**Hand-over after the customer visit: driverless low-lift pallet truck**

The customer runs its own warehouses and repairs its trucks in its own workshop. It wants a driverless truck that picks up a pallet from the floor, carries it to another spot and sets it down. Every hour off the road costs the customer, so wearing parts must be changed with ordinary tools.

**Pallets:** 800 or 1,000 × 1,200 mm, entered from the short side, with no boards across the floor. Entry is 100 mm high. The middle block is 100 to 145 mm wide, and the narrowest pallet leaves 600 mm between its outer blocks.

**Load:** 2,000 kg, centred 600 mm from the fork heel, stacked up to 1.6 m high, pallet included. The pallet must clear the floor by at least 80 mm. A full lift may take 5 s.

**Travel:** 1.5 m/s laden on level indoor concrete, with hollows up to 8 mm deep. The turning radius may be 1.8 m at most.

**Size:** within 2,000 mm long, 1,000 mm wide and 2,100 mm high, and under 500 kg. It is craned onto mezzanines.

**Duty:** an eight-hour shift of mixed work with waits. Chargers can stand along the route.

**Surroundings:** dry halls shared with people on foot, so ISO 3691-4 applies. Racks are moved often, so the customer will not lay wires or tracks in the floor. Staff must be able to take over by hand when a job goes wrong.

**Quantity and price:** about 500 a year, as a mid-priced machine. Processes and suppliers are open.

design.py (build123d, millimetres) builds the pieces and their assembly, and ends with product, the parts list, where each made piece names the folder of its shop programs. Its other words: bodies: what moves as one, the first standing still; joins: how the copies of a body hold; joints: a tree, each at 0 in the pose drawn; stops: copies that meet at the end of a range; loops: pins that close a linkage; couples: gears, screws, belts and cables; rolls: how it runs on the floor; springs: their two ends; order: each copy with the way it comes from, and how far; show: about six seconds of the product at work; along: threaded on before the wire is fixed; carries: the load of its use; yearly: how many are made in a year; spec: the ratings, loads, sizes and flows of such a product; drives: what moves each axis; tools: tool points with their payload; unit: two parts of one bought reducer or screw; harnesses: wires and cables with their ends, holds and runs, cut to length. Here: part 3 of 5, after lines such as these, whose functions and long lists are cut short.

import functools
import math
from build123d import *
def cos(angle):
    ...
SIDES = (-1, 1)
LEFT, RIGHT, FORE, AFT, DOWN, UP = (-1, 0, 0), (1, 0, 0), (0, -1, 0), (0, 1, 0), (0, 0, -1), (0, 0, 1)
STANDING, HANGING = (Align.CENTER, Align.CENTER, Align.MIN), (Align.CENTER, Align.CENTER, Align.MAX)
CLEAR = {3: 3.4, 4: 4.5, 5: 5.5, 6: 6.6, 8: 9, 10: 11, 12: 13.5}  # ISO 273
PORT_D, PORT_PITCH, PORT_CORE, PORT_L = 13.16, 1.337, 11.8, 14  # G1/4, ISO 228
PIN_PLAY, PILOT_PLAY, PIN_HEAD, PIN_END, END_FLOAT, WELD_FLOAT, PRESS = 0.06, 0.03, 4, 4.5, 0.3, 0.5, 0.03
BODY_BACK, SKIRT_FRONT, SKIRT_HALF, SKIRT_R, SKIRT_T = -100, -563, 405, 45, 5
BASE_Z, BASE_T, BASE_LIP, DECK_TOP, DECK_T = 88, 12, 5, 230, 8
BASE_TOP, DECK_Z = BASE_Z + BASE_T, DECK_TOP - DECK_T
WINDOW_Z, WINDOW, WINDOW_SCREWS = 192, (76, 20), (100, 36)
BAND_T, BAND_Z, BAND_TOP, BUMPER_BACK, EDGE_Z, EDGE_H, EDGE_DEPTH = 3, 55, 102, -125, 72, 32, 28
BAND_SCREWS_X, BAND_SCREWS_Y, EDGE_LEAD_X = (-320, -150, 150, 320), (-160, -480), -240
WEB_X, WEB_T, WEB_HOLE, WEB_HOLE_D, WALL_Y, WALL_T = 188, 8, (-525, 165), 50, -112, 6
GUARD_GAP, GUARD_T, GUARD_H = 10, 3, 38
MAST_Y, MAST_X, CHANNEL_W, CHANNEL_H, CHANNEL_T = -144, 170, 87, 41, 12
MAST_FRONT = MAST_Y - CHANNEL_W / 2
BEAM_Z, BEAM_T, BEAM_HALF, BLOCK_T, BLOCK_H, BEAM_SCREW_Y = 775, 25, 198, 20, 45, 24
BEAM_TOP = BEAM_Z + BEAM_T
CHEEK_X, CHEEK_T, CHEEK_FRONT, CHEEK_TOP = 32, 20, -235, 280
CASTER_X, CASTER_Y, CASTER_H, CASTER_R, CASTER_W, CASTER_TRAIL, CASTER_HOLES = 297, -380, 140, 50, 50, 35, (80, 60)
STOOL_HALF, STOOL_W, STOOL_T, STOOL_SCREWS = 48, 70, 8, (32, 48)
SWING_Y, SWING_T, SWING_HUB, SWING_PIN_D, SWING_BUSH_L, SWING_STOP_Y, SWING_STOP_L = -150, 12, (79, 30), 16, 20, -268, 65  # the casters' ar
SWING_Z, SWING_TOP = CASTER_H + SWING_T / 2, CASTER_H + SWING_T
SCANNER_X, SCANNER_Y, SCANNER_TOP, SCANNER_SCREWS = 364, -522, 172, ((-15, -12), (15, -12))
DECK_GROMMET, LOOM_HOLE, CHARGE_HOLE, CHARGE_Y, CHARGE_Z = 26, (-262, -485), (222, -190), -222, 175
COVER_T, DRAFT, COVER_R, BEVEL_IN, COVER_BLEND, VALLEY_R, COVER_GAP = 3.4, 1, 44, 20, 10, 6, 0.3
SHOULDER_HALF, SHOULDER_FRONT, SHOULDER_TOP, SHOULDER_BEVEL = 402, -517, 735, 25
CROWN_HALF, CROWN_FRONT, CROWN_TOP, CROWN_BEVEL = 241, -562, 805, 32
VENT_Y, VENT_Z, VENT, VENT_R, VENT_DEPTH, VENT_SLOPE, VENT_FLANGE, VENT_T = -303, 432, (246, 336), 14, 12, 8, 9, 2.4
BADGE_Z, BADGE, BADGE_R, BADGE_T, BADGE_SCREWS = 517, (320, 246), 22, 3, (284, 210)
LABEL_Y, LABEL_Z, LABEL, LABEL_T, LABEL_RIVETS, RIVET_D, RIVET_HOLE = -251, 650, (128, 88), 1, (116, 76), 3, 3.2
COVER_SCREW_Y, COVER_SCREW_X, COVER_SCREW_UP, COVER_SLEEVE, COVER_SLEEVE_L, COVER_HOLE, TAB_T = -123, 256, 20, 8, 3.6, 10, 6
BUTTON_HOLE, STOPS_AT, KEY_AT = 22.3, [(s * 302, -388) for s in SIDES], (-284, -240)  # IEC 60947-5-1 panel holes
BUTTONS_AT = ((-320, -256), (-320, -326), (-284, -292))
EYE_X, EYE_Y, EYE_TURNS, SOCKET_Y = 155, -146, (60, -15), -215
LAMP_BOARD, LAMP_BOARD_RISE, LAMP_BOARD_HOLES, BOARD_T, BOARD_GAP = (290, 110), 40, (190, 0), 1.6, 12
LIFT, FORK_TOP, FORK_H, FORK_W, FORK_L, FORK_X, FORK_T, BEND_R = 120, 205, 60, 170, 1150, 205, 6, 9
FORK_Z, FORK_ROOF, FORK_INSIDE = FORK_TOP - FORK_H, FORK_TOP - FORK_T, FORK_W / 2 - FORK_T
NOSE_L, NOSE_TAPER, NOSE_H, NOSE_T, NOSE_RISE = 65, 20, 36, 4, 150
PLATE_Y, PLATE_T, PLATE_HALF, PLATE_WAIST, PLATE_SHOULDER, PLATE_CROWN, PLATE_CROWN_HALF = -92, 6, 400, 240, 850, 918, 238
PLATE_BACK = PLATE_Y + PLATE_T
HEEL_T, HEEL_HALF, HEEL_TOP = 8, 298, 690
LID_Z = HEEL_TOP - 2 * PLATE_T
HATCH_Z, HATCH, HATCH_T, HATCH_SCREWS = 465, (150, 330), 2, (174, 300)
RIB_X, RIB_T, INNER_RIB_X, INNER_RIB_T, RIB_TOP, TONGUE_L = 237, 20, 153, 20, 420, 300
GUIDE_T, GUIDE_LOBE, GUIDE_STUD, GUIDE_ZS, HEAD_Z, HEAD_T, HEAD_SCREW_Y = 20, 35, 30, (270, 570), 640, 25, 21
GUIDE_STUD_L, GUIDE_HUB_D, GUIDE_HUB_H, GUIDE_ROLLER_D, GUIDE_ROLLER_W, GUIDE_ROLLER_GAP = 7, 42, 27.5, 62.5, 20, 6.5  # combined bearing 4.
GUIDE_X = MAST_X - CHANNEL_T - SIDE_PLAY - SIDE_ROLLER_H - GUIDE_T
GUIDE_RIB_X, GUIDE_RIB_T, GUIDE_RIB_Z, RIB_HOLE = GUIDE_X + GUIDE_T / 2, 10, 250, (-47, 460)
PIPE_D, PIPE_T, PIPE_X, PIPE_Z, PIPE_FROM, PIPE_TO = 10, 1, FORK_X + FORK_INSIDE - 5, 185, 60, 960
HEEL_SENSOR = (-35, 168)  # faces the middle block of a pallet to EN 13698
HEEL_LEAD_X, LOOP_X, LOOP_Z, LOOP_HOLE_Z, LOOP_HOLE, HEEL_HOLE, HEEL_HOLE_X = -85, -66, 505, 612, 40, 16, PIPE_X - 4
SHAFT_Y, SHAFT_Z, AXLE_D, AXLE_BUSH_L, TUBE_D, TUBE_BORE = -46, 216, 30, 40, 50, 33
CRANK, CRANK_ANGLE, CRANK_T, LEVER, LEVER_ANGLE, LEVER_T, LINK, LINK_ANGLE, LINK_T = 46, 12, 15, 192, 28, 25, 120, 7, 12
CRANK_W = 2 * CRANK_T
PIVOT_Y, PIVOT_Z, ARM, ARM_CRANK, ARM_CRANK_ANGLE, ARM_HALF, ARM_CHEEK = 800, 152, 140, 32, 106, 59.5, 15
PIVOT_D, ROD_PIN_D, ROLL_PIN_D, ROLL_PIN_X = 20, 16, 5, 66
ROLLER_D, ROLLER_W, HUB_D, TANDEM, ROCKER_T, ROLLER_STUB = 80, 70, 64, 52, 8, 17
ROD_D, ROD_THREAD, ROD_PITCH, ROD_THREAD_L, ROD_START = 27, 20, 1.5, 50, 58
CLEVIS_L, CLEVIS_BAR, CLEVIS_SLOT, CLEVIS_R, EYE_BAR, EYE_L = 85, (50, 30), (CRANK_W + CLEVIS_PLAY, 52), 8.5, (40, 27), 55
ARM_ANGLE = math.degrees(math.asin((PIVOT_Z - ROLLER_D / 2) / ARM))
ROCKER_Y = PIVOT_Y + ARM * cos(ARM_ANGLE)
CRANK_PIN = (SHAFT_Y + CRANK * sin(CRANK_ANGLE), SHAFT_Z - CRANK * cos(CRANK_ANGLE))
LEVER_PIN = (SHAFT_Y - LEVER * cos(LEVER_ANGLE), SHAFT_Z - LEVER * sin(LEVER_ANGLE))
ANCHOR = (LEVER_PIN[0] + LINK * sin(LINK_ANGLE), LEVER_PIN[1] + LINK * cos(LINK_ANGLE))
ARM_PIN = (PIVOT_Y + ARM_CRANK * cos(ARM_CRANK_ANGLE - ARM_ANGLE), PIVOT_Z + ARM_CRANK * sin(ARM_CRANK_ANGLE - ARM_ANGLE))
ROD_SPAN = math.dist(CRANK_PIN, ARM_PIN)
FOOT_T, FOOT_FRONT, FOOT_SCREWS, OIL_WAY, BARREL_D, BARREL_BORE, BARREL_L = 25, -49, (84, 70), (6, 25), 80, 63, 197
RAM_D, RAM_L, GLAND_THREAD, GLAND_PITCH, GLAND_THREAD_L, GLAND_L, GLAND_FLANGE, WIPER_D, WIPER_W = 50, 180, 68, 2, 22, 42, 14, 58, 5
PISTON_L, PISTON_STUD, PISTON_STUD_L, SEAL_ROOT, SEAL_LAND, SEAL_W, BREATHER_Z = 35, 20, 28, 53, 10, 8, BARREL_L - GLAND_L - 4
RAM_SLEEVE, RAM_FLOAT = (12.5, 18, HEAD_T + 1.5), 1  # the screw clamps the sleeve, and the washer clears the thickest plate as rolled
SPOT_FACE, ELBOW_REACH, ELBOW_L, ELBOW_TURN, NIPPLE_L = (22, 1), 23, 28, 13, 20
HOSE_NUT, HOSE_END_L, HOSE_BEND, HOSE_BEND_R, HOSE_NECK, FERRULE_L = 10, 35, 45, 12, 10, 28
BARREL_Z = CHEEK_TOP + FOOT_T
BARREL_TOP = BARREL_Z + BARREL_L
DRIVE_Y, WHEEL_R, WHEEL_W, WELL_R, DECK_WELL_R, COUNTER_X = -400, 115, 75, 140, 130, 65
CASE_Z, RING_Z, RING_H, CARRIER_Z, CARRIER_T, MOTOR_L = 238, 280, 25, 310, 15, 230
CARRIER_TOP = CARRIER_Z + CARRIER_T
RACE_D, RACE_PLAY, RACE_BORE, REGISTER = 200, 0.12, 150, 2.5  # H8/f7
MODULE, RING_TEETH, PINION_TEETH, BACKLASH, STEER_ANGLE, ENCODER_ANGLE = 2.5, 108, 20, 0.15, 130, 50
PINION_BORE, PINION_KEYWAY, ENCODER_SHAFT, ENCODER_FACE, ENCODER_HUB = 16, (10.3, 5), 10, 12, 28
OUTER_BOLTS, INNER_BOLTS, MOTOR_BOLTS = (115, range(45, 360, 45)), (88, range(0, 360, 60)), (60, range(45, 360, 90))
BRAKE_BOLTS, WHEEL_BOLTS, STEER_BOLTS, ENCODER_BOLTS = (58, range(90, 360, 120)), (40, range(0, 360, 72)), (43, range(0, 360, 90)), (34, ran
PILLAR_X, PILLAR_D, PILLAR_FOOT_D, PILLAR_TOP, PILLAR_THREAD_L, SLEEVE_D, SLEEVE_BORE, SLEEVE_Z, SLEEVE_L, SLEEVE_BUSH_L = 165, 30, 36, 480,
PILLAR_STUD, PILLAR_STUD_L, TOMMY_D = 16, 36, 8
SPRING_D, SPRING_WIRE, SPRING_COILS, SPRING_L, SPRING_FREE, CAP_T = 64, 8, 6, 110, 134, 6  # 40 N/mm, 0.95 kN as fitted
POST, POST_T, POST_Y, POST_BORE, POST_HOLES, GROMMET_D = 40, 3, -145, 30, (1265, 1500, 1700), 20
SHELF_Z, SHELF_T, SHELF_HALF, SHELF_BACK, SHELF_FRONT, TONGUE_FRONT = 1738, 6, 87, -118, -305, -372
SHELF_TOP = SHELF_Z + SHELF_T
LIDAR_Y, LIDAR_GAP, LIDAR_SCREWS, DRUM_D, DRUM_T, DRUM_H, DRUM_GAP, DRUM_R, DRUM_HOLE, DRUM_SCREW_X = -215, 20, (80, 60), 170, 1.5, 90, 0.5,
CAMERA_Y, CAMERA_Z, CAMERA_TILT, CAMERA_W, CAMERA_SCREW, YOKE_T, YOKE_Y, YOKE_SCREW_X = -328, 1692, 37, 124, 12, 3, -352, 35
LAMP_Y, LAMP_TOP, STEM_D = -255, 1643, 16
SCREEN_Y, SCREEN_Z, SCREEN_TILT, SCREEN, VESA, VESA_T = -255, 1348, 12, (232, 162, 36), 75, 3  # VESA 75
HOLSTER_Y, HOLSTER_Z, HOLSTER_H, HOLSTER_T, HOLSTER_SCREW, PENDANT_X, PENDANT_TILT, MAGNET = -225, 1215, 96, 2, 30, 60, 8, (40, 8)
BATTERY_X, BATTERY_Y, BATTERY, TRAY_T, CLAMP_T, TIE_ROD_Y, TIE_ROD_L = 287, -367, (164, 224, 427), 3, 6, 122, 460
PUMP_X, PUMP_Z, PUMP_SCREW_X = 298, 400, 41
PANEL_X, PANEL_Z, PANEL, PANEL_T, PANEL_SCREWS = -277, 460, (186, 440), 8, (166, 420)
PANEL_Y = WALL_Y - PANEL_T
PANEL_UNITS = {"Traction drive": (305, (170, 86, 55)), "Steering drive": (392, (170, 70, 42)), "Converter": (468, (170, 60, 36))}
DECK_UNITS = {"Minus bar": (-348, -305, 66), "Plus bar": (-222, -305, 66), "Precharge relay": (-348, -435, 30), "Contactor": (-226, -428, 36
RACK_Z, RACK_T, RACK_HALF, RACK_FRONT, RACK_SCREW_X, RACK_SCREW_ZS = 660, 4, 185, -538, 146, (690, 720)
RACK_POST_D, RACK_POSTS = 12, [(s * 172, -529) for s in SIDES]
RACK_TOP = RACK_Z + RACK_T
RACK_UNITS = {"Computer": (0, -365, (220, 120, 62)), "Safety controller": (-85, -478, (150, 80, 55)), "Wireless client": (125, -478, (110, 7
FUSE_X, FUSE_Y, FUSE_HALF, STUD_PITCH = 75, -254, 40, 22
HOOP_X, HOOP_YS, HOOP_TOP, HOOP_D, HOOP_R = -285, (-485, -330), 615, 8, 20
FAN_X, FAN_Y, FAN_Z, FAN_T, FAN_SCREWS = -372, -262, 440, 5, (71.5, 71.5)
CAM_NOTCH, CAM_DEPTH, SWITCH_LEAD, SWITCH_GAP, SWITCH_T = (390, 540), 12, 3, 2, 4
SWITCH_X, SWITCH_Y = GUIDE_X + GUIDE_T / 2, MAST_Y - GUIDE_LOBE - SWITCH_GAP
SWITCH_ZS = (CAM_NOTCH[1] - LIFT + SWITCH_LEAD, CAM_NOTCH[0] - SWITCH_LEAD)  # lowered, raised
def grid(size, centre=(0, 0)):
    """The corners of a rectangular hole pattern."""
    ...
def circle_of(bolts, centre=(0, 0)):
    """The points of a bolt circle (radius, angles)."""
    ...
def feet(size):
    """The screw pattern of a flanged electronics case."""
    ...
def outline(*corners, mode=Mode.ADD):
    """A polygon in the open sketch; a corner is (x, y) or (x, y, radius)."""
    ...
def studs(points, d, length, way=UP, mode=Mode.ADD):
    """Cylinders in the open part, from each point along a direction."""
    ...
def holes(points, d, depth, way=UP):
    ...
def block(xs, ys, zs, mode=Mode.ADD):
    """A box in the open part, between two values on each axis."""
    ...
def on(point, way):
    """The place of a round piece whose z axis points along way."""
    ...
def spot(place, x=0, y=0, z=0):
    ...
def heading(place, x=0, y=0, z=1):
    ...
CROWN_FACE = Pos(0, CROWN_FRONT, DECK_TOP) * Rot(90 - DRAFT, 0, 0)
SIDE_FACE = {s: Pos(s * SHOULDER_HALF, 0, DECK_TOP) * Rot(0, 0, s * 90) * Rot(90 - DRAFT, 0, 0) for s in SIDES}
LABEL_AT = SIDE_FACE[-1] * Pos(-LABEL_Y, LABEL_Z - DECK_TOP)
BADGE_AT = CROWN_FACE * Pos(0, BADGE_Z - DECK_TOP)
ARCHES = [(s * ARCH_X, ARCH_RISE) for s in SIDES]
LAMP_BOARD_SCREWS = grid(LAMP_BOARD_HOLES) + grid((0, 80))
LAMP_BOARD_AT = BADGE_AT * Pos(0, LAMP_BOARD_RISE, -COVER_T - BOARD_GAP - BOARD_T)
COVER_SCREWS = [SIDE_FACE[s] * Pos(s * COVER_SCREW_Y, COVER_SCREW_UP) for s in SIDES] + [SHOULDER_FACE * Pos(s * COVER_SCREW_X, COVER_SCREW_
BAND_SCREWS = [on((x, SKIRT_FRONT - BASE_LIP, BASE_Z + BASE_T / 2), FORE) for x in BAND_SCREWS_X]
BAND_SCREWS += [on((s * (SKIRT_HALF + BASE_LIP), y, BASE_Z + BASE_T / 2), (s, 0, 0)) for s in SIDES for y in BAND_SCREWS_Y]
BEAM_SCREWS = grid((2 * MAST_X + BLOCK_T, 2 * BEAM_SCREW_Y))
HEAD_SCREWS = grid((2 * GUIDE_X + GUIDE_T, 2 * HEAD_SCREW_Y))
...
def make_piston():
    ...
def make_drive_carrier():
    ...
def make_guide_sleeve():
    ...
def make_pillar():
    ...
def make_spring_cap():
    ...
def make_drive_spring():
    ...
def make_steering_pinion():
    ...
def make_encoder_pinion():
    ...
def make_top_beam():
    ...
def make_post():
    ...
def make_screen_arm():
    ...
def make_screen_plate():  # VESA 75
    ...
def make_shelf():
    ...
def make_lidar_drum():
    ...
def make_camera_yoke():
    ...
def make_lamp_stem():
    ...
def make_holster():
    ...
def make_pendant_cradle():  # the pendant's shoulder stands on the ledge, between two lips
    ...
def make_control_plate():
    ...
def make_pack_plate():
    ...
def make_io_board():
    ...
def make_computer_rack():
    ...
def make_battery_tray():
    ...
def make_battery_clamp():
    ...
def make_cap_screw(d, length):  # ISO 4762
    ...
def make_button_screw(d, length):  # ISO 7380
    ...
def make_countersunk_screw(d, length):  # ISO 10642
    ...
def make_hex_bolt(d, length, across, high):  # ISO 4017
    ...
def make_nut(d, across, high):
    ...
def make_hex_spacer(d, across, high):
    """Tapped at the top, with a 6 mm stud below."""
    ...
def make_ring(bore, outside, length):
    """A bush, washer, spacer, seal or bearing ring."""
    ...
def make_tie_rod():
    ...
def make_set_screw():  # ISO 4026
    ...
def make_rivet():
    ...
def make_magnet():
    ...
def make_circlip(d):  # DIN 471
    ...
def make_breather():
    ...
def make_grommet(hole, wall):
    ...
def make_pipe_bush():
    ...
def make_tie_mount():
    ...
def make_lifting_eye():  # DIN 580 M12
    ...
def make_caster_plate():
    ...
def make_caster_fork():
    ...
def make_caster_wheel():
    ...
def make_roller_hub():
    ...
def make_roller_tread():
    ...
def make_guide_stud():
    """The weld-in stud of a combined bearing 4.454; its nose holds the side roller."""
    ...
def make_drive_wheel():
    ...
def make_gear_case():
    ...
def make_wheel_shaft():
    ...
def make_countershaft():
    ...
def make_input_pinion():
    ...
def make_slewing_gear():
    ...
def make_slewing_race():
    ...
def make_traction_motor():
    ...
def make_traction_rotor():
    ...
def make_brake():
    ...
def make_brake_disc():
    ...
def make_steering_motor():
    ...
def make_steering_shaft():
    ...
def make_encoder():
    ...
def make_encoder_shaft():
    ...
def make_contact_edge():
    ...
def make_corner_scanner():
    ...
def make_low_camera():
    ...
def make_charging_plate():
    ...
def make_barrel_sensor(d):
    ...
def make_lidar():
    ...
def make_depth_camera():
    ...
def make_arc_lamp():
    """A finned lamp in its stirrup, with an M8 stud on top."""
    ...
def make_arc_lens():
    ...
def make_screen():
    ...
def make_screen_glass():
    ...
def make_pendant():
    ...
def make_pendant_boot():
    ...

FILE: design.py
def make_pendant_plug():
    with BuildPart() as p:
        with BuildSketch(Plane.XZ):
            outline((10, 0), (15, 0), (15, 16), (12.5, 18), (12.5, 38), (10, 42), (10, 58), (0, 58), (0, 12), (10, 12))
        revolve(axis=Axis.Z)
        block((-18, 18), (-7, 7), (44, 56))  # cable clamp
    return p.part


def panel_part(depth, *head):
    """A part for a 22 mm panel hole, from the profile of its head."""
    with BuildPart() as p:
        with BuildSketch(Plane.XZ):
            outline((0, -depth), (10, -depth), (10, -14), (11, -14), (11, 0), *head)
        revolve(axis=Axis.Z)
    return p.part


def make_pendant_socket():
    return panel_part(18, (18, 0), (18, 3), (10, 3), (10, 14), (0, 14))


def make_stop_button():
    return panel_part(36, (15, 0), (15, 12), (10, 12), (10, 20), (20, 22), (20, 36, 6), (0, 39))


def make_push_button():
    return panel_part(32, (15, 0), (14, 4), (10, 4), (10, 2.5), (9, 2.5), (9, 5), (0, 5))


def make_selector():
    with BuildPart() as p:
        add(panel_part(32, (15, 0), (15, 9), (12, 11), (0, 11)))
        with BuildSketch(Plane.XY.offset(11)):
            SlotOverall(34, 10, rotation=-25)
        extrude(amount=10)
    return p.part


# Bought electrics and hydraulics
def electronics_case(size, fins=0):
    """A case on a 4 mm flange, with cooling grooves along its top."""
    long, wide, high = size
    with BuildPart() as p:
        Box(long, wide, 4, align=STANDING)
        with BuildSketch():
            RectangleRounded(long - 24, wide, 3)
        extrude(amount=high)
        if fins:
            with Locations(*[(0, (k - (fins - 1) / 2) * 10, high) for k in range(fins)]):
                Box(long, 5, 6, align=HANGING, mode=Mode.SUBTRACT)
        holes(feet(size), CLEAR[4], 4)
    return p.part


def make_traction_drive():
    return electronics_case(PANEL_UNITS["Traction drive"][1], 2)


def make_steering_drive():
    return electronics_case(PANEL_UNITS["Steering drive"][1], 1)


def make_converter():
    return electronics_case(PANEL_UNITS["Converter"][1], 1)


def make_computer():
    return electronics_case(RACK_UNITS["Computer"][2], 11)


def make_safety_controller():
    return electronics_case(RACK_UNITS["Safety controller"][2])


def make_wireless_client():
    size = RACK_UNITS["Wireless client"][2]
    with BuildPart() as p:
        add(electronics_case(size))
        studs([(s * 25, 0, size[2]) for s in SIDES], 9, 75)  # aerials
    return p.part


def make_speaker():
    size = RACK_UNITS["Speaker"][2]
    with BuildPart() as p:
        add(electronics_case(size))
        with Locations((0, 0, size[2])):
            Cone(6, 18, 8, align=HANGING, mode=Mode.SUBTRACT)
    return p.part


def terminal_base(half, wide, high, posts, pitch):
    """An insulating base with M6 terminal studs and their nuts, in a row along y."""
    row = [(0, (k - (posts - 1) / 2) * pitch) for k in range(posts)]
    with BuildPart() as p:
        with BuildSketch():
            RectangleRounded(22, 2 * half + 12, 5)
        extrude(amount=4)
        with BuildSketch():
            RectangleRounded(wide, 2 * half - 12, wide / 4)
        extrude(amount=high)
        studs(row, 6, high + 12)
        with BuildSketch(Plane.XY.offset(high + 3)):
            with Locations(*row):
                RegularPolygon(5, 6, major_radius=False, rotation=30)
        extrude(amount=5)
        holes(grid((0, 2 * half)), CLEAR[4], 4)
    return p.part


def make_bus_bar():
    return terminal_base(DECK_UNITS["Plus bar"][2], 22, 22, 5, STUD_PITCH)


def make_main_fuse():
    return terminal_base(FUSE_HALF, 28, 26, 3, STUD_PITCH)


def make_precharge_relay():
    return terminal_base(DECK_UNITS["Precharge relay"][2], 36, 34, 2, STUD_PITCH)


def make_contactor():
    return terminal_base(DECK_UNITS["Contactor"][2], 44, 58, 2, 26)


def make_fan():
    with BuildPart() as p:
        with BuildSketch():
            RectangleRounded(80, 80, 4)
            Circle(38, mode=Mode.SUBTRACT)
            Circle(17)
            with PolarLocations(27, 7):
                Rectangle(26, 3, rotation=20)
        extrude(amount=25)
        holes(grid(FAN_SCREWS), CLEAR[4], 25)
    return p.part


def make_battery():
    with BuildPart() as p:
        Box(*BATTERY, align=STANDING)
        fillet(p.edges().filter_by(Axis.Y), 4)
        for s in SIDES:  # handles
            block((s * 44, s * 56), (-55, 55), (BATTERY[2], BATTERY[2] + 28))
            block((s * 44, s * 56), (-45, 45), (BATTERY[2], BATTERY[2] + 20), Mode.SUBTRACT)
    return p.part


def make_power_pack():
    """Valve block with the tank below it and the motor above; the origin is on its mounting face."""
    with BuildPart() as p:
        block((-55, 55), (-114, 0), (-22, 22))
        studs([(0, -58, -22)], 110, 135, DOWN)
        fillet(p.edges().sort_by(Axis.Z)[0], 12)
        studs([(0, -58, 22)], 104, 180)
        fillet(p.edges().sort_by(Axis.Z)[-1], 8)
        block((-82, -45), (-83, -33), (120, 190))  # start solenoid
        studs([(-55, -35, 0)], 36, 45, LEFT)  # coil of the lowering valve
        studs([(55, -58, 0)], 20, 14, RIGHT)  # relief valve
        studs([(55, -92, 0)], 14, 18, RIGHT)  # hand lowering screw
        holes([(-55, -95, 0)], PORT_D, PORT_L, RIGHT)
        holes(grid((2 * PUMP_SCREW_X, 0)), 10, 20, FORE)
    return p.part


def make_hose_nipple():
    with BuildPart() as p:
        with BuildSketch():
            RegularPolygon(9.5, 6, major_radius=False)
        extrude(amount=8)
        Cylinder(PORT_D / 2, NIPPLE_L, align=STANDING)
        Cylinder(PORT_D / 2, 11, align=HANGING)
        Hole(3)
    return p.part


def make_hose_elbow():
    with BuildPart() as p:
        block((-9.5, 9.5), (-ELBOW_REACH - 9, -3), (-9.5, 9.5))
        studs([(0, 0)], 20, 3, FORE)  # retaining ring round the O-ring
        studs([(0, 0)], PORT_D, 11, AFT)
        studs([(0, -ELBOW_REACH)], PORT_D, ELBOW_L, RIGHT)
        holes([(0, 11)], 6, ELBOW_REACH + 14, FORE)
        holes([(0, -ELBOW_REACH)], 5, ELBOW_L, RIGHT)
    return p.part


def swivel_nut():
    """The G1/4 nut and neck of a hose end in the open part; the adapter's mouth lies at z = 0."""
    extrude(Plane.XY.offset(-HOSE_NUT) * Face(Wire.make_polygon(circle_of((9.5 / cos(30), range(0, 360, 60))))), amount=HOSE_NUT + 4)
    holes([(0, 0)], PORT_D, HOSE_NUT, DOWN)
    studs([(0, 0)], 10, HOSE_NECK)
    holes([(0, 0)], 5, HOSE_NECK)


def make_hose_end():
    with BuildPart() as p:
        swivel_nut()
        studs([(0, 0, HOSE_END_L)], 17, FERRULE_L, DOWN)
        holes([(0, 0)], 5, HOSE_END_L)
    return p.part


def make_hose_bend():
    with BuildPart() as p:
        swivel_nut()
        with BuildSketch(Plane.XY.offset(HOSE_NECK)):
            Circle(5)
            Circle(2.5, mode=Mode.SUBTRACT)
        revolve(axis=Axis((HOSE_BEND_R, 0, HOSE_NECK), AFT), revolution_arc=HOSE_BEND)
        with BuildSketch(Plane(PAST_THE_BEND)):
            Circle(8.5)
            Circle(2.5, mode=Mode.SUBTRACT)
        extrude(amount=FERRULE_L)
    return p.part


# Cable tie mounts as (what they stick to, place, normal, the cable's direction)
TIE_MOUNTS = {
    "loop top": ("Carriage plate-1", (LOOP_X, PLATE_Y, 560), FORE, UP),
    "box": ("Carriage plate-1", (LOOP_X, PLATE_BACK, 500), AFT, DOWN),
    "pallet": ("Carriage plate-1", (HEEL_LEAD_X, PLATE_BACK, 330), AFT, DOWN),
    "left side": ("Heel plate-1", (-HEEL_HOLE_X, -HEEL_T, RIB_TOP), FORE, DOWN),
    "right side": ("Heel plate-1", (HEEL_HOLE_X, -HEEL_T, RIB_TOP), FORE, DOWN),
    "left heel": ("Heel plate-1", (-HEEL_HOLE_X, -HEEL_T, 290), FORE, DOWN),
    "right heel": ("Heel plate-1", (HEEL_HOLE_X, -HEEL_T, 290), FORE, DOWN),
    "loop foot": ("Cable bracket-1", (LOOP_X, MAST_FRONT - SWITCH_T, LOOP_Z), FORE, DOWN),
    "switches": ("Switch bracket-1", (138, MAST_FRONT - SWITCH_T, 515), FORE, DOWN),
    "skirt left": ("Skirt-1", (-80, SKIRT_FRONT + SKIRT_T, 148), AFT, RIGHT),
    "skirt right": ("Skirt-1", (80, SKIRT_FRONT + SKIRT_T, 148), AFT, RIGHT),
    "cover rear": ("Cover-1", (-354, -235, SHOULDER_TOP - COVER_T), DOWN, FORE),
    "cover keys": ("Cover-1", (-354, -345, SHOULDER_TOP - COVER_T), DOWN, FORE),
    "cover corner": ("Cover-1", (-275, -440, SHOULDER_TOP - COVER_T), DOWN, RIGHT),
    "cover right": ("Cover-1", (262, -440, SHOULDER_TOP - COVER_T), DOWN, RIGHT),
    "crown left": ("Cover-1", (-150, -440, CROWN_TOP - COVER_T), DOWN, RIGHT),
    "crown right": ("Cover-1", (150, -440, CROWN_TOP - COVER_T), DOWN, RIGHT),
    "crown rear": ("Cover-1", (0, -300, CROWN_TOP - COVER_T), DOWN, AFT),
    "crown front": ("Cover-1", spot(CROWN_FACE, -180, 450, -COVER_T), heading(CROWN_FACE, z=-1), heading(CROWN_FACE, 0, -1, 0)),
}
MOUNT_COPIES = {name: f"Tie mount-{k}" for k, name in enumerate(TIE_MOUNTS, 1)}

if __name__ == "__main__":
    for name, maker in list(globals().items()):  # each piece is built once
        if name.startswith("make_"):
            globals()[name] = functools.cache(maker)
    cap, button, sunk, ring = make_cap_screw, make_button_screw, make_countersunk_screw, make_ring
    across, flipped = Rot(0, 90, 0), Rot(180, 0, 0)
    shaft, wheel = Pos(0, SHAFT_Y, SHAFT_Z), DRIVE_AT * Pos(0, 0, WHEEL_R) * across
    forks = [s * FORK_X for s in SIDES]
    casters = [Pos(s * CASTER_X, CASTER_Y, CASTER_H) for s in SIDES]
    swings = [Pos(s * CASTER_X, SWING_Y, SWING_Z) for s in SIDES]
    hatch = Pos(0, 0, HATCH_Z) * Rot(-90, 0, 0)
    pillars = [Pos(s * PILLAR_X, DRIVE_Y, 0) for s in SIDES]
    scanners = [Pos(s * SCANNER_X, SCANNER_Y, SCANNER_TOP) for s in SIDES]
    bearings = [place * Pos(0, 0, z) for place in ROLLERS for z in (-ROLLER_W / 2, ROLLER_W / 2 - 14)]
    steer_pinion = DRIVE_AT * Pos(*STEER_XY, RING_Z) * Rot(0, 0, STEER_ANGLE + 180 / PINION_TEETH)
    encoder_pinion = DRIVE_AT * Pos(*ENCODER_XY, RING_Z + 12) * Rot(0, 0, ENCODER_ANGLE + 180 / PINION_TEETH)
    window = Pos(0, SKIRT_FRONT + SKIRT_T, WINDOW_Z) * Rot(90, 0, 0)
    battery, battery_top = Pos(BATTERY_X, BATTERY_Y, DECK_TOP), TRAY_T + BATTERY[2]
    fan, gland = Pos(FAN_X, FAN_Y, FAN_Z), Pos(0, MAST_Y, BARREL_TOP)
    link_half, cheek_half = LEVER_T / 2 + 0.5 + LINK_T, CHEEK_X + CHEEK_T + WELD_FLOAT / 2
    rack_screws = [on((s * RACK_SCREW_X, MAST_FRONT - RACK_T, z), FORE) for s in SIDES for z in RACK_SCREW_ZS] + [Pos(x, y, RACK_TOP) for x, y in RACK_POSTS]
    pack_plate = Pos(-2 * PANEL_X, 0, 0) * PANEL_AT
    on_panel = lambda unit: PANEL_AT * Pos(0, PANEL_UNITS[unit][0] - PANEL_Z)
    on_deck = lambda unit: Pos(*DECK_UNITS[unit][:2], DECK_TOP)
    on_rack = lambda unit: Pos(*RACK_UNITS[unit][:2], RACK_TOP)
    assembly = Compound(children=[
        Pos(0, 0, BASE_Z) * make_base_plate(),  # Base plate-1
        Pos(0, 0, BASE_TOP) * make_skirt(),  # Skirt-1
        Pos(0, 0, DECK_Z) * make_deck(),  # Deck-1
        *[Pos(s * (WEB_X + WEB_T / 2), 0, BASE_TOP) * make_chassis_web() for s in SIDES],  # Chassis web
        *[Pos(s * MAST_X, MAST_Y, BASE_TOP) * Rot(0, 0, 90 + s * 90) * make_guide_channel() for s in SIDES],  # Guide channel
        *[Pos(s * (MAST_X + BLOCK_T / 2), MAST_Y, BEAM_Z) * make_beam_block() for s in SIDES],  # Beam block
        *[Pos(s * MAST_X, WALL_Y + WALL_T / 2, DECK_TOP) * Rot(0, 0, 90 - s * 90) * make_rear_wall() for s in SIDES],  # Rear wall
        *[Pos(s * (CHEEK_X + CHEEK_T / 2), 0, BASE_TOP) * make_pedestal_cheek() for s in SIDES],  # Pedestal cheek
        *[Pos(s * (WEB_X + CHEEK_X + CHEEK_T) / 2, CHEEK_FRONT + 2 * WEB_T, BASE_TOP) * make_cross_web() for s in SIDES],  # Cross web
        Pos(0, SKIRT_FRONT + SKIRT_T + GUARD_GAP + GUARD_T / 2, BASE_TOP) * make_wheel_guard(),  # Wheel guard-1
        *[Pos(x, y, RACK_Z) * make_rack_post() for x, y in RACK_POSTS],  # Rack post
        *[Pos(s * CASTER_X, CASTER_Y, DECK_Z) * make_bump_post() for s in SIDES],  # Bump post
        *[place * Pos(0, 0, -COVER_T - TAB_T) * make_cover_tab() for place in COVER_SCREWS],  # Cover tab

        Pos(HOOP_X, HOOP_YS[0], DECK_TOP) * make_loom_hoop(),  # Loom hoop-1
        fan * make_fan_bracket(),  # Fan bracket-1
        Pos(SWITCH_X, MAST_FRONT, 0) * make_switch_bracket(),  # Switch bracket-1
        Pos(LOOP_X, MAST_FRONT, LOOP_Z) * make_cable_bracket(),  # Cable bracket-1
        *[Plane(at, along, normal).location * make_tie_mount() for _, at, normal, along in TIE_MOUNTS.values()],  # Tie mount
        *[Pos(x, y, DECK_TOP) * make_grommet(DECK_GROMMET, DECK_T) for x, y in (LOOM_HOLE, CHARGE_HOLE)],  # Deck grommet
        Pos(EDGE_LEAD_X, SCANNER_Y, BASE_Z) * flipped * make_grommet(DECK_GROMMET, BASE_T),  # Base grommet-1
        *[on((s * (WEB_X + WEB_T), *WEB_HOLE), (s, 0, 0)) * make_grommet(WEB_HOLE_D, WEB_T) for s in SIDES],  # Web grommet
        on((LOOP_X, PLATE_Y, LOOP_HOLE_Z), FORE) * make_grommet(LOOP_HOLE, PLATE_T),  # Loop grommet-1
        *[on((s * HEEL_HOLE_X, -HEEL_T, PIPE_Z), FORE) * make_grommet(HEEL_HOLE, HEEL_T) for s in SIDES],  # Heel grommet
        *[on((s * (GUIDE_RIB_X - GUIDE_RIB_T / 2), *RIB_HOLE), (-s, 0, 0)) * make_grommet(HEEL_HOLE, GUIDE_RIB_T) for s in SIDES],  # Rib grommet
        *[on((s * PIPE_X, y, PIPE_Z), way) * make_pipe_bush() for s in SIDES for y, way in ((PIPE_FROM, FORE), (PIPE_TO, AFT))],  # Pipe bush
        Pos(0, 0, BAND_Z) * make_bumper_band(),  # Bumper band-1
        *[place * Pos(0, 0, BAND_T) * button(6, 12) for place in BAND_SCREWS],  # Bumper screw
        Pos(0, 0, EDGE_Z) * make_contact_edge(),  # Contact edge-1
        *[Pos(s * CASTER_X, SWING_Y, BASE_TOP) * make_caster_stool() for s in SIDES],  # Caster stool
        *[Pos(x, y, BASE_Z) * flipped * cap(8, 20) for s in SIDES for x, y in grid(STOOL_SCREWS, (s * CASTER_X, SWING_Y))],  # Stool screw
        *[place * Pos(-STOOL_HALF - WELD_FLOAT / 2, 0) * across * make_caster_pin() for place in swings],  # Caster pin
        *[place * Pos(STOOL_HALF + WELD_FLOAT / 2 + END_FLOAT, 0) * across * make_circlip(SWING_PIN_D) for place in swings],  # Caster circlip
        *[place * make_caster_hub() for place in swings],  # Caster hub
        *[place * on((s * SWING_HUB[0] / 2, 0, 0), (-s, 0, 0)) * ring(SWING_PIN_D, SWING_PIN_D + 2, SWING_BUSH_L) for place in swings for s in SIDES],  # Caster bush
        *[place * make_caster_arm() for place in casters],  # Caster arm
        *[place * Pos(0, 0, SWING_T) * make_caster_spring() for place in casters],  # Caster spring
        *[Pos(s * CASTER_X, SWING_STOP_Y, CASTER_H - SWING_STOP_L) * flipped * make_hex_bolt(10, SWING_STOP_L, 16, 6.4) for s in SIDES],  # Caster stop screw
        *[Pos(s * CASTER_X, SWING_STOP_Y, BASE_Z) * flipped * make_nut(10, 16, 8.4) for s in SIDES],  # Caster lock nut
        *[place * make_caster_plate() for place in casters],  # Caster plate
        *[place * make_caster_fork() for place in casters],  # Caster fork
        *[place * Pos(0, CASTER_TRAIL, CASTER_R - CASTER_H) * across * make_caster_wheel() for place in casters],  # Caster wheel
        *[place * Pos(x, y, -6) * flipped * cap(8, 16) for place in casters for x, y in grid(CASTER_HOLES)],  # Caster screw
        *[place * make_corner_scanner() for place in scanners],  # Corner scanner
        *[place * Pos(x, y) * ring(5.3, 10, DECK_Z - SCANNER_TOP) for place in scanners for x, y in SCANNER_SCREWS],  # Scanner spacer
        *[place * Pos(x, y, DECK_TOP - SCANNER_TOP) * cap(5, 70) for place in scanners for x, y in SCANNER_SCREWS],  # Scanner screw
        window * make_low_camera(),  # Low camera-1
        *[window * Pos(x, y, SKIRT_T) * button(4, 12) for x, y in grid(WINDOW_SCREWS)],  # Window screw
        Pos(SKIRT_HALF, CHARGE_Y, CHARGE_Z) * make_charging_plate(),  # Charging plate-1
        *[on((SKIRT_HALF + 10, CHARGE_Y + s * 65, CHARGE_Z), RIGHT) * button(5, 16) for s in SIDES],  # Charging plate screw

        Pos(0, PLATE_Y, 0) * make_carriage_plate(),  # Carriage plate-1
        Location() * make_heel_plate(),  # Heel plate-1
        hatch * make_hatch_cover(),  # Hatch cover-1
        *[hatch * Pos(x, y, HATCH_T) * button(5, 10) for x, y in grid(HATCH_SCREWS)],  # Hatch screw
        Pos(0, (PLATE_BACK - HEEL_T) / 2, LID_Z) * make_carriage_lid(),  # Carriage lid-1
        *[Pos(s * GUIDE_RIB_X, 0, 0) * make_guide_rib() for s in SIDES],  # Guide rib
        *[Pos(s * (RIB_X + RIB_T / 2), 0, 0) * make_bearing_rib() for s in SIDES],  # Bearing rib
        *[Pos(s * (INNER_RIB_X + INNER_RIB_T / 2), 0, 0) * make_inner_rib() for s in SIDES],  # Inner rib
        *[Pos(s * (GUIDE_X + GUIDE_T / 2), 0, 0) * make_guide_plate() for s in SIDES],  # Guide plate
        *[place * make_guide_stud() for place in GUIDES],  # Guide stud
        *[place * Pos(0, 0, GUIDE_ROLLER_GAP) * ring(GUIDE_HUB_D + 0.1, GUIDE_ROLLER_D, GUIDE_ROLLER_W) for place in GUIDES],  # Guide roller
        Pos(0, MAST_Y, HEAD_Z) * make_carriage_head(),  # Carriage head-1
        *[Pos(x, MAST_Y + y, HEAD_Z + HEAD_T) * cap(10, 40) for x, y in HEAD_SCREWS],  # Head screw
        Pos(0, MAST_Y, HEAD_Z) * ring(*RAM_SLEEVE),  # Ram sleeve-1
        Pos(0, MAST_Y, HEAD_Z + RAM_SLEEVE[2]) * ring(13, 24, 2.5),  # Ram washer-1
        Pos(0, MAST_Y, HEAD_Z + RAM_SLEEVE[2] + 2.5) * cap(12, 45),  # Ram screw-1
        *[Pos(x, 0, FORK_TOP) * make_fork() for x in forks],  # Fork
        *[Pos(x, FORK_L, FORK_ROOF - NOSE_H / 2) * make_fork_nose() for x in forks],  # Fork nose
        *[Pos(x + s * FORK_INSIDE, PIVOT_Y, PIVOT_Z) * Rot(0, -s * 90, 0) * make_pivot_boss() for x in forks for s in SIDES],  # Pivot boss
        *[on((s * PIPE_X, PIPE_FROM, PIPE_Z), AFT) * make_cable_pipe() for s in SIDES],  # Cable pipe
        *[on((x, FORK_L - 1, FORK_ROOF - NOSE_H / 2), AFT) * make_barrel_sensor(18) for x in forks],  # Photocell
        on((HEEL_SENSOR[0], -1, HEEL_SENSOR[1]), AFT) * make_barrel_sensor(18),  # Photocell-3
        *[on((x, FORK_L - NOSE_T, FORK_ROOF - NOSE_H / 2), FORE) * make_nut(18, 24, 4) for x in forks],  # Photocell nut
        on((HEEL_SENSOR[0], -HEEL_T, HEEL_SENSOR[1]), FORE) * make_nut(18, 24, 4),  # Photocell nut-3

        shaft * across * make_lever_axle(),  # Lever axle-1
        *[shaft * on((s * (RIB_X + RIB_T + WELD_FLOAT / 2 + END_FLOAT), 0, 0), (s, 0, 0)) * make_circlip(AXLE_D) for s in SIDES],  # Axle circlip
        shaft * across * make_lever_tube(),  # Lever tube-1
        *[shaft * on((s * (RIB_X - 0.5), 0, 0), (-s, 0, 0)) * ring(AXLE_D, AXLE_D + 4, AXLE_BUSH_L) for s in SIDES],  # Axle bush
        *[shaft * Pos(x + s * CRANK_T / 2, 0, 0) * Rot(CRANK_ANGLE, 0, 90 - s * 90) * make_crank() for x in forks for s in SIDES],  # Crank
        *[Pos(x - CRANK_T, *CRANK_PIN) * across * ring(PIVOT_D, PIVOT_D + 3, CRANK_W) for x in forks],  # Crank bush
        shaft * Rot(LEVER_ANGLE, 0, 0) * make_lever_arm(),  # Lever arm-1
        Pos(-LEVER_T / 2, *LEVER_PIN) * across * ring(PIVOT_D, PIVOT_D + 3, LEVER_T),  # Lever bush-1
        *[Pos(s * (link_half - LINK_T / 2), *LEVER_PIN) * Rot(-LINK_ANGLE, 0, 0) * make_link() for s in SIDES],  # Link
        *[Pos(s * (link_half - LINK_T / 2) - 5, *ANCHOR) * across * ring(PIVOT_D, PIVOT_D + 3, 10) for s in SIDES],  # Link bush
        Pos(-link_half, *LEVER_PIN) * across * make_link_pin(),  # Link pin-1
        Pos(link_half + END_FLOAT, *LEVER_PIN) * across * make_circlip(PIVOT_D),  # Link circlip-1
        Pos(-cheek_half, *ANCHOR) * across * make_anchor_pin(),  # Anchor pin-1
        Pos(cheek_half + END_FLOAT, *ANCHOR) * across * make_circlip(PIVOT_D),  # Anchor circlip-1
        *[ROD_AT[s] * make_clevis() for s in SIDES],  # Clevis
        *[ROD_AT[s] * on((s * CLEVIS_BAR[0] / 2, 0, 0), (-s, 0, 0)) * make_clevis_pin() for s in SIDES],  # Clevis pin
        *[ROD_AT[s] * on((-s * (CLEVIS_BAR[0] / 2 + END_FLOAT), 0, 0), (-s, 0, 0)) * make_circlip(PIVOT_D) for s in SIDES],  # Clevis circlip
        *[ROD_AT[s] * Pos(0, CLEVIS_L, 0) * Rot(-90, 0, 0) * make_nut(ROD_THREAD, 30, 10) for s in SIDES],  # Rod lock nut
        *[ROD_AT[s] * on((0, ROD_SPAN - EYE_L, 0), FORE) * make_push_rod() for s in SIDES],  # Push rod
        *[ROD_AT[s] * Pos(0, ROD_SPAN, 0) * make_rod_eye() for s in SIDES],  # Rod eye
        *[Pos(x - EYE_BAR[0] / 2, *ARM_PIN) * across * ring(ROD_PIN_D, ROD_PIN_D + 2, EYE_BAR[0]) for x in forks],  # Eye bush
        *[Pos(x, PIVOT_Y, PIVOT_Z) * Rot(-ARM_ANGLE, 0, 0) * make_roller_arm() for x in forks],  # Roller arm
        *[on((x + s * ARM_HALF, PIVOT_Y, PIVOT_Z), (-s, 0, 0)) * ring(PIVOT_D, PIVOT_D + 3, 30) for x in forks for s in SIDES],  # Arm bush
        *[Pos(x - ARM_HALF, *ARM_PIN) * across * make_rod_pin() for x in forks],  # Rod pin
        *[Pos(x + ARM_HALF + END_FLOAT, *ARM_PIN) * across * make_circlip(ROD_PIN_D) for x in forks],  # Rod circlip
        *[Pos(x, PIVOT_Y, PIVOT_Z) * across * make_pivot_pin() for x in forks],  # Pivot pin
        *[Pos(x + ROLL_PIN_X, PIVOT_Y, PIVOT_Z - 16) * ring(3, ROLL_PIN_D, 32) for x in forks],  # Roll pin
        *[Pos(x - ARM_HALF, ROCKER_Y, ROLLER_D / 2) * across * make_rocker_pin() for x in forks],  # Rocker pin
        *[Pos(x + ARM_HALF + END_FLOAT, ROCKER_Y, ROLLER_D / 2) * across * make_circlip(PIVOT_D) for x in forks],  # Rocker circlip
        *[Pos(x + s * (ROLLER_W / 2 + 1 + ROCKER_T / 2), ROCKER_Y, ROLLER_D / 2) * make_rocker_plate() for x in forks for s in SIDES],  # Rocker plate
        *[place * make_roller_axle() for place in ROLLERS],  # Roller axle
        *[place * Pos(0, 0, z) * ring(20.1, 28, 1) for place in ROLLERS for z in (-ROLLER_W / 2 - 1, ROLLER_W / 2)],  # Roller shim
        *[place * ring(20, 28.6, 14) for place in bearings],  # Bearing inner ring
        *[place * ring(29.2, 47, 14) for place in bearings],  # Bearing outer ring
        *[place * make_roller_hub() for place in ROLLERS],  # Roller hub
        *[place * make_roller_tread() for place in ROLLERS],  # Roller tread

        Pos(0, MAST_Y, CHEEK_TOP) * make_cylinder_foot(),  # Cylinder foot-1
        *[Pos(x, MAST_Y + y, BARREL_Z) * cap(8, 40) for x, y in grid(FOOT_SCREWS)],  # Foot screw
        Pos(0, MAST_Y, BARREL_Z) * make_cylinder_barrel(),  # Cylinder barrel-1
        gland * make_gland(),  # Gland-1
        on((0, MAST_Y - BARREL_D / 2, BARREL_Z + BREATHER_Z), FORE) * make_breather(),  # Breather-1
        Pos(0, MAST_Y, HEAD_Z - RAM_L) * make_piston(),  # Piston-1
        Pos(0, MAST_Y, HEAD_Z - RAM_L - SEAL_LAND) * flipped * ring(SEAL_ROOT, BARREL_BORE + 1.4, SEAL_W - 1),  # Piston seal-1
        gland * Pos(0, 0, GLAND_FLANGE - WIPER_W) * ring(RAM_D - 1, WIPER_D, WIPER_W),  # Wiper-1
        Pos(0, MAST_Y, HEAD_Z) * make_ram(),  # Ram-1
        ELBOW_AT * make_hose_elbow(),  # Hose elbow-1
        HOSE_END_AT * make_hose_end(),  # Hose end-1
        pack_plate * flipped * make_pack_plate(),  # Pack plate-1
        *[pack_plate * Pos(x, y) * cap(6, 14) for x, y in grid(PANEL_SCREWS)],  # Pack plate screw
        Pos(PUMP_X, PANEL_Y, PUMP_Z) * make_power_pack(),  # Power pack-1
        *[on((PUMP_X + s * PUMP_SCREW_X, WALL_Y, PUMP_Z), AFT) * sunk(10, 25) for s in SIDES],  # Pack screw
        NIPPLE_AT * make_hose_nipple(),  # Hose nipple-1
        HOSE_BEND_AT * make_hose_bend(),  # Hose bend-1

        *[place * Pos(0, 0, BASE_TOP) * make_pillar() for place in pillars],  # Pillar
        *[place * Pos(0, 0, BASE_Z) * flipped * make_nut(PILLAR_STUD, 24, 19.6) for place in pillars],  # Pillar nut
        *[place * Pos(0, 0, CARRIER_TOP) * make_drive_spring() for place in pillars],  # Drive spring
        *[place * Pos(0, 0, CARRIER_TOP + SPRING_L) * make_spring_cap() for place in pillars],  # Spring cap
        *[place * Pos(0, 0, CARRIER_TOP + SPRING_L + CAP_T) * make_nut(20, 30, 18) for place in pillars],  # Preload nut
        *[place * Pos(0, 0, CARRIER_TOP + SPRING_L + CAP_T + 18) * make_nut(20, 30, 10) for place in pillars],  # Preload lock nut
        DRIVE_AT * Pos(0, 0, CARRIER_Z) * make_drive_carrier(),  # Drive carrier-1
        *[place * Pos(0, 0, SLEEVE_Z) * make_guide_sleeve() for place in pillars],  # Guide sleeve
        *[place * Pos(0, 0, z) * ring(PILLAR_D, SLEEVE_BORE, SLEEVE_BUSH_L) for place in pillars for z in (SLEEVE_Z, SLEEVE_Z + SLEEVE_L - SLEEVE_BUSH_L)],  # Sleeve bush
        DRIVE_AT * Pos(0, 0, CARRIER_TOP) * make_traction_motor(),  # Traction motor-1
        DRIVE_AT * Pos(0, 0, CARRIER_TOP) * make_traction_rotor(),  # Traction rotor-1
        *[DRIVE_AT * Pos(x, y, CARRIER_Z) * flipped * cap(8, 30) for x, y in circle_of(MOTOR_BOLTS)],  # Motor screw
        DRIVE_AT * Pos(0, 0, CARRIER_TOP + MOTOR_L) * make_brake(),  # Brake-1
        DRIVE_AT * Pos(0, 0, CARRIER_TOP + MOTOR_L) * make_brake_disc(),  # Brake disc-1
        *[DRIVE_AT * Pos(x, y, CARRIER_TOP + MOTOR_L + 45) * cap(6, 55) for x, y in circle_of(BRAKE_BOLTS)],  # Brake screw
        DRIVE_AT * Pos(0, 0, CARRIER_Z + REGISTER) * make_slewing_race(),  # Slewing race-1
        *[DRIVE_AT * Pos(x, y, CARRIER_TOP) * cap(8, 30) for x, y in circle_of(INNER_BOLTS)],  # Race screw
        DRIVE_AT * Pos(0, 0, RING_Z) * make_slewing_gear(),  # Slewing gear-1
        DRIVE_AT * make_gear_case(),  # Gear case-1
        *[DRIVE_AT * Pos(x, y, CASE_Z) * flipped * cap(8, 55) for x, y in circle_of(OUTER_BOLTS)],  # Case screw
        DRIVE_AT * make_input_pinion(),  # Input pinion-1
        DRIVE_AT * Pos(COUNTER_X, 0, 0) * make_countershaft(),  # Countershaft-1
        wheel * make_wheel_shaft(),  # Wheel shaft-1
        wheel * make_drive_wheel(),  # Drive wheel-1
        *[wheel * Pos(x, y, -10) * flipped * cap(10, 30) for x, y in circle_of(WHEEL_BOLTS)],  # Wheel screw
        DRIVE_AT * Pos(*STEER_XY, CARRIER_TOP) * make_steering_motor(),  # Steering motor-1
        *[DRIVE_AT * Pos(x, y, CARRIER_TOP + 10) * cap(6, 20) for x, y in circle_of(STEER_BOLTS, STEER_XY)],  # Steering motor screw
        steer_pinion * make_steering_shaft(),  # Steering shaft-1
        steer_pinion * make_steering_pinion(),  # Steering pinion-1
        steer_pinion * flipped * ring(5.3, 20, 1.5),  # Pinion washer-1
        steer_pinion * flipped * Pos(0, 0, 1.5) * cap(5, 12),  # Pinion screw-1
        DRIVE_AT * Pos(*ENCODER_XY, CARRIER_TOP) * make_encoder(),  # Steering encoder-1
        *[DRIVE_AT * Pos(x, y, CARRIER_TOP + 4) * cap(4, 12) for x, y in circle_of(ENCODER_BOLTS, ENCODER_XY)],  # Encoder screw
        encoder_pinion * Pos(0, 0, CARRIER_TOP - RING_Z - 12) * make_encoder_shaft(),  # Encoder shaft-1
        encoder_pinion * make_encoder_pinion(),  # Encoder pinion-1
        encoder_pinion * Pos(ENCODER_HUB / 2, 0, -ENCODER_FACE / 2) * across * make_set_screw(),  # Pinion set screw-1

        Pos(0, MAST_Y, BEAM_Z) * make_top_beam(),  # Top beam-1
        *[Pos(x, MAST_Y + y, BEAM_TOP) * sunk(10, 45) for x, y in BEAM_SCREWS],  # Beam screw
        *[Pos(s * EYE_X, EYE_Y, BEAM_TOP) * Rot(0, 0, turn) * make_lifting_eye() for s, turn in zip(SIDES, EYE_TURNS)],  # Lifting eye
        Pos(0, POST_Y, BEAM_TOP) * make_post(),  # Post-1
        Pos(0, POST_Y, BEAM_Z) * ring(12, POST_BORE, BEAM_T),  # Cable bushing-1
        *[on((0, POST_Y - POST / 2, z), FORE) * make_grommet(GROMMET_D, POST_T) for z in POST_HOLES],  # Post grommet
        Pos(0, 0, SHELF_Z) * make_shelf(),  # Shelf-1
        Pos(0, LIDAR_Y, SHELF_TOP + LIDAR_GAP) * make_lidar(),  # Navigation lidar-1
        *[Pos(x, y, SHELF_TOP) * ring(5.3, 10, LIDAR_GAP) for x, y in grid(LIDAR_SCREWS, (0, LIDAR_Y))],  # Lidar spacer
        *[Pos(x, y, SHELF_Z) * flipped * cap(5, 35) for x, y in grid(LIDAR_SCREWS, (0, LIDAR_Y))],  # Lidar screw
        Pos(0, LIDAR_Y, SHELF_TOP + DRUM_H) * flipped * make_lidar_drum(),  # Lidar drum-1
        *[Pos(s * DRUM_SCREW_X, LIDAR_Y, SHELF_TOP) * make_hex_spacer(4, 7, DRUM_H) for s in SIDES],  # Drum spacer
        *[Pos(s * DRUM_SCREW_X, LIDAR_Y, SHELF_TOP + DRUM_H + DRUM_T) * button(4, 8) for s in SIDES],  # Drum screw
        Pos(0, YOKE_Y, SHELF_Z) * make_camera_yoke(),  # Camera yoke-1
        *[Pos(s * YOKE_SCREW_X, YOKE_Y, SHELF_Z - YOKE_T) * flipped * button(4, 8) for s in SIDES],  # Yoke screw
        CAMERA_AT * make_depth_camera(),  # Depth camera-1
        *[CAMERA_AT * on((s * (CAMERA_W / 2 + YOKE_T), k * CAMERA_SCREW, 0), (s, 0, 0)) * button(4, 10) for s in SIDES for k in SIDES],  # Camera screw
        Pos(0, LAMP_Y, LAMP_TOP) * make_lamp_stem(),  # Lamp stem-1
        Pos(0, LAMP_Y, SHELF_TOP) * cap(8, 16),  # Stem screw-1
        Pos(0, LAMP_Y, LAMP_TOP) * make_arc_lamp(),  # Arc lamp-1
        Pos(0, LAMP_Y, LAMP_TOP - 80) * make_arc_lens(),  # Arc lens-1
        Pos(0, POST_Y - POST / 2, SCREEN_Z) * Rot(90, 0, 0) * make_screen_arm(),  # Screen arm-1
        SCREEN_AT * Pos(0, 0, -VESA_T) * make_screen_plate(),  # Screen plate-1
        SCREEN_AT * make_screen(),  # Screen-1
        SCREEN_AT * Pos(0, 0, SCREEN[2] - 2) * make_screen_glass(),  # Screen glass-1
        *[SCREEN_AT * Pos(x, y, -VESA_T) * flipped * button(4, 10) for x, y in grid((VESA, VESA))],  # Screen screw
        Pos(POST / 2, POST_Y, HOLSTER_Z) * make_holster(),  # Holster-1
        *[on((POST / 2 + HOLSTER_T, POST_Y, HOLSTER_Z + s * HOLSTER_SCREW), RIGHT) * button(3, 5) for s in SIDES],  # Holster screw
        PENDANT_AT * make_pendant_cradle(),  # Pendant cradle-1
        PENDANT_AT * make_pendant(),  # Pendant-1
        PENDANT_AT * make_magnet(),  # Pendant magnet-1
        PENDANT_AT * on((-10, -165, 14), FORE) * make_pendant_boot(),  # Pendant boot-1

        Location() * make_cover(),  # Cover-1
        *[place * Pos(0, 0, -COVER_T) * ring(6.2, COVER_SLEEVE, COVER_SLEEVE_L) for place in COVER_SCREWS],  # Cover sleeve
        *[place * Pos(0, 0, COVER_SLEEVE_L - COVER_T) * ring(6.4, 12, 1.6) for place in COVER_SCREWS],  # Cover washer
        *[place * Pos(0, 0, COVER_SLEEVE_L - COVER_T + 1.6) * button(6, 12) for place in COVER_SCREWS],  # Cover screw
        *[SIDE_FACE[s] * Pos(s * VENT_Y, VENT_Z - DECK_TOP, -COVER_T) * make_vent_panel() for s in SIDES],  # Vent panel
        LABEL_AT * make_rating_plate(),  # Rating plate-1
        *[LABEL_AT * Pos(x, y, LABEL_T) * make_rivet() for x, y in grid(LABEL_RIVETS)],  # Plate rivet
        BADGE_AT * make_badge(),  # Badge-1
        *[BADGE_AT * Pos(x, y) * make_arch_lens() for x, y in ARCHES],  # Arch lens
        *[BADGE_AT * Pos(x, y, BADGE_T) * button(4, 12) for x, y in grid(BADGE_SCREWS)],  # Badge screw
        *[BADGE_AT * Pos(x, y, -COVER_T) * flipped * make_nut(4, 7, 5) for x, y in grid(BADGE_SCREWS)],  # Badge nut
        LAMP_BOARD_AT * make_lamp_board(),  # Lamp board-1
        *[LAMP_BOARD_AT * Pos(x, y, BOARD_T + BOARD_GAP + COVER_T) * sunk(3, 10) for x, y in LAMP_BOARD_SCREWS],  # Lamp board screw
        *[LAMP_BOARD_AT * Pos(x, y, BOARD_T) * make_hex_spacer(3, 5.5, BOARD_GAP) for x, y in LAMP_BOARD_SCREWS],  # Lamp board spacer
        *[LAMP_BOARD_AT * Pos(x, y) * flipped * make_nut(3, 5.5, 4) for x, y in LAMP_BOARD_SCREWS],  # Lamp board nut
        *[Pos(x, y, SHOULDER_TOP) * ring(BUTTON_HOLE, 60, 1) for x, y in STOPS_AT],  # Stop collar
        *[Pos(x, y, SHOULDER_TOP + 1) * make_stop_button() for x, y in STOPS_AT],  # Stop button
        Pos(*KEY_AT, SHOULDER_TOP) * make_selector(),  # Selector-1
        *[Pos(x, y, SHOULDER_TOP) * make_push_button() for x, y in BUTTONS_AT],  # Push button

        Pos(0, SOCKET_Y, CROWN_TOP) * make_pendant_socket(),  # Pendant socket-1
        Pos(0, SOCKET_Y, CROWN_TOP + 3) * make_pendant_plug(),  # Pendant plug-1
        *[Pos(x, y, SHOULDER_TOP - COVER_T) * flipped * make_nut(22, 26, 4) for x, y in (*STOPS_AT, KEY_AT, *BUTTONS_AT)],  # Panel nut
        Pos(0, SOCKET_Y, CROWN_TOP - COVER_T) * flipped * make_nut(22, 26, 4),  # Panel nut-7

        battery * make_battery_tray(),  # Battery tray-1
        battery * Pos(0, 0, TRAY_T) * make_battery(),  # Battery-1
        battery * Pos(0, 0, battery_top) * make_battery_clamp(),  # Battery clamp-1
        *[battery * Pos(0, s * TIE_ROD_Y, TIE_ROD_L - DECK_T - 2) * make_tie_rod() for s in SIDES],  # Tie rod
        *[battery * Pos(0, s * TIE_ROD_Y, z) * make_nut(8, 13, 9.2) for z in (TRAY_T, battery_top + CLAMP_T) for s in SIDES],  # Tie rod nut
        PANEL_AT * make_control_plate(),  # Control plate-1
        *[PANEL_AT * Pos(x, y) * cap(6, 14) for x, y in grid(PANEL_SCREWS)],  # Control plate screw
        on_panel("Traction drive") * make_traction_drive(),  # Traction drive-1
        on_panel("Steering drive") * make_steering_drive(),  # Steering drive-1
        on_panel("Converter") * make_converter(),  # Converter-1
        *[PANEL_AT * Pos(x, y, 4) * cap(4, 10) for x, y in UNIT_SCREWS],  # Drive screw
        IO_AT * make_io_board(),  # IO board-1
        *[IO_AT * Pos(x, y, -BOARD_GAP) * make_hex_spacer(3, 5.5, BOARD_GAP) for x, y in IO_SCREWS],  # IO board spacer
        *[IO_AT * Pos(x, y, BOARD_T) * cap(3, 8) for x, y in IO_SCREWS],  # IO board screw
        on_deck("Minus bar") * make_bus_bar(),  # Minus bar-1
        on_deck("Plus bar") * make_bus_bar(),  # Plus bar-1
        on_deck("Precharge relay") * make_precharge_relay(),  # Precharge relay-1
        on_deck("Contactor") * make_contactor(),  # Contactor-1
        *[Pos(x, y, DECK_TOP + 4) * cap(4, 10) for x, y in DECK_SCREWS],  # Terminal screw
        fan * across * make_fan(),  # Fan-1
        *[fan * across * Pos(x, y, 25) * cap(4, 30) for x, y in grid(FAN_SCREWS)],  # Fan screw
        *[on((SWITCH_X, SWITCH_Y, z), AFT) * make_barrel_sensor(12) for z in SWITCH_ZS],  # Lift switch
        *[on((SWITCH_X, MAST_FRONT - SWITCH_T, z), FORE) * make_nut(12, 18, 6) for z in SWITCH_ZS],  # Lift switch nut
        Pos(0, 0, RACK_Z) * make_computer_rack(),  # Computer rack-1
        *[place * cap(6, 12) for place in rack_screws],  # Rack screw
        on_rack("Computer") * make_computer(),  # Computer-1
        on_rack("Safety controller") * make_safety_controller(),  # Safety controller-1
        on_rack("Wireless client") * make_wireless_client(),  # Wireless client-1
        on_rack("Speaker") * make_speaker(),  # Speaker-1
        Pos(FUSE_X, FUSE_Y, RACK_TOP) * Rot(0, 0, 90) * make_main_fuse(),  # Main fuse-1
        *[Pos(x, y, RACK_TOP + 4) * cap(4, 8) for x, y in RACK_SCREWS],  # Computer screw
    ])


def copies(name, *numbers):
    return [f"{name}-{k}" for k in numbers]
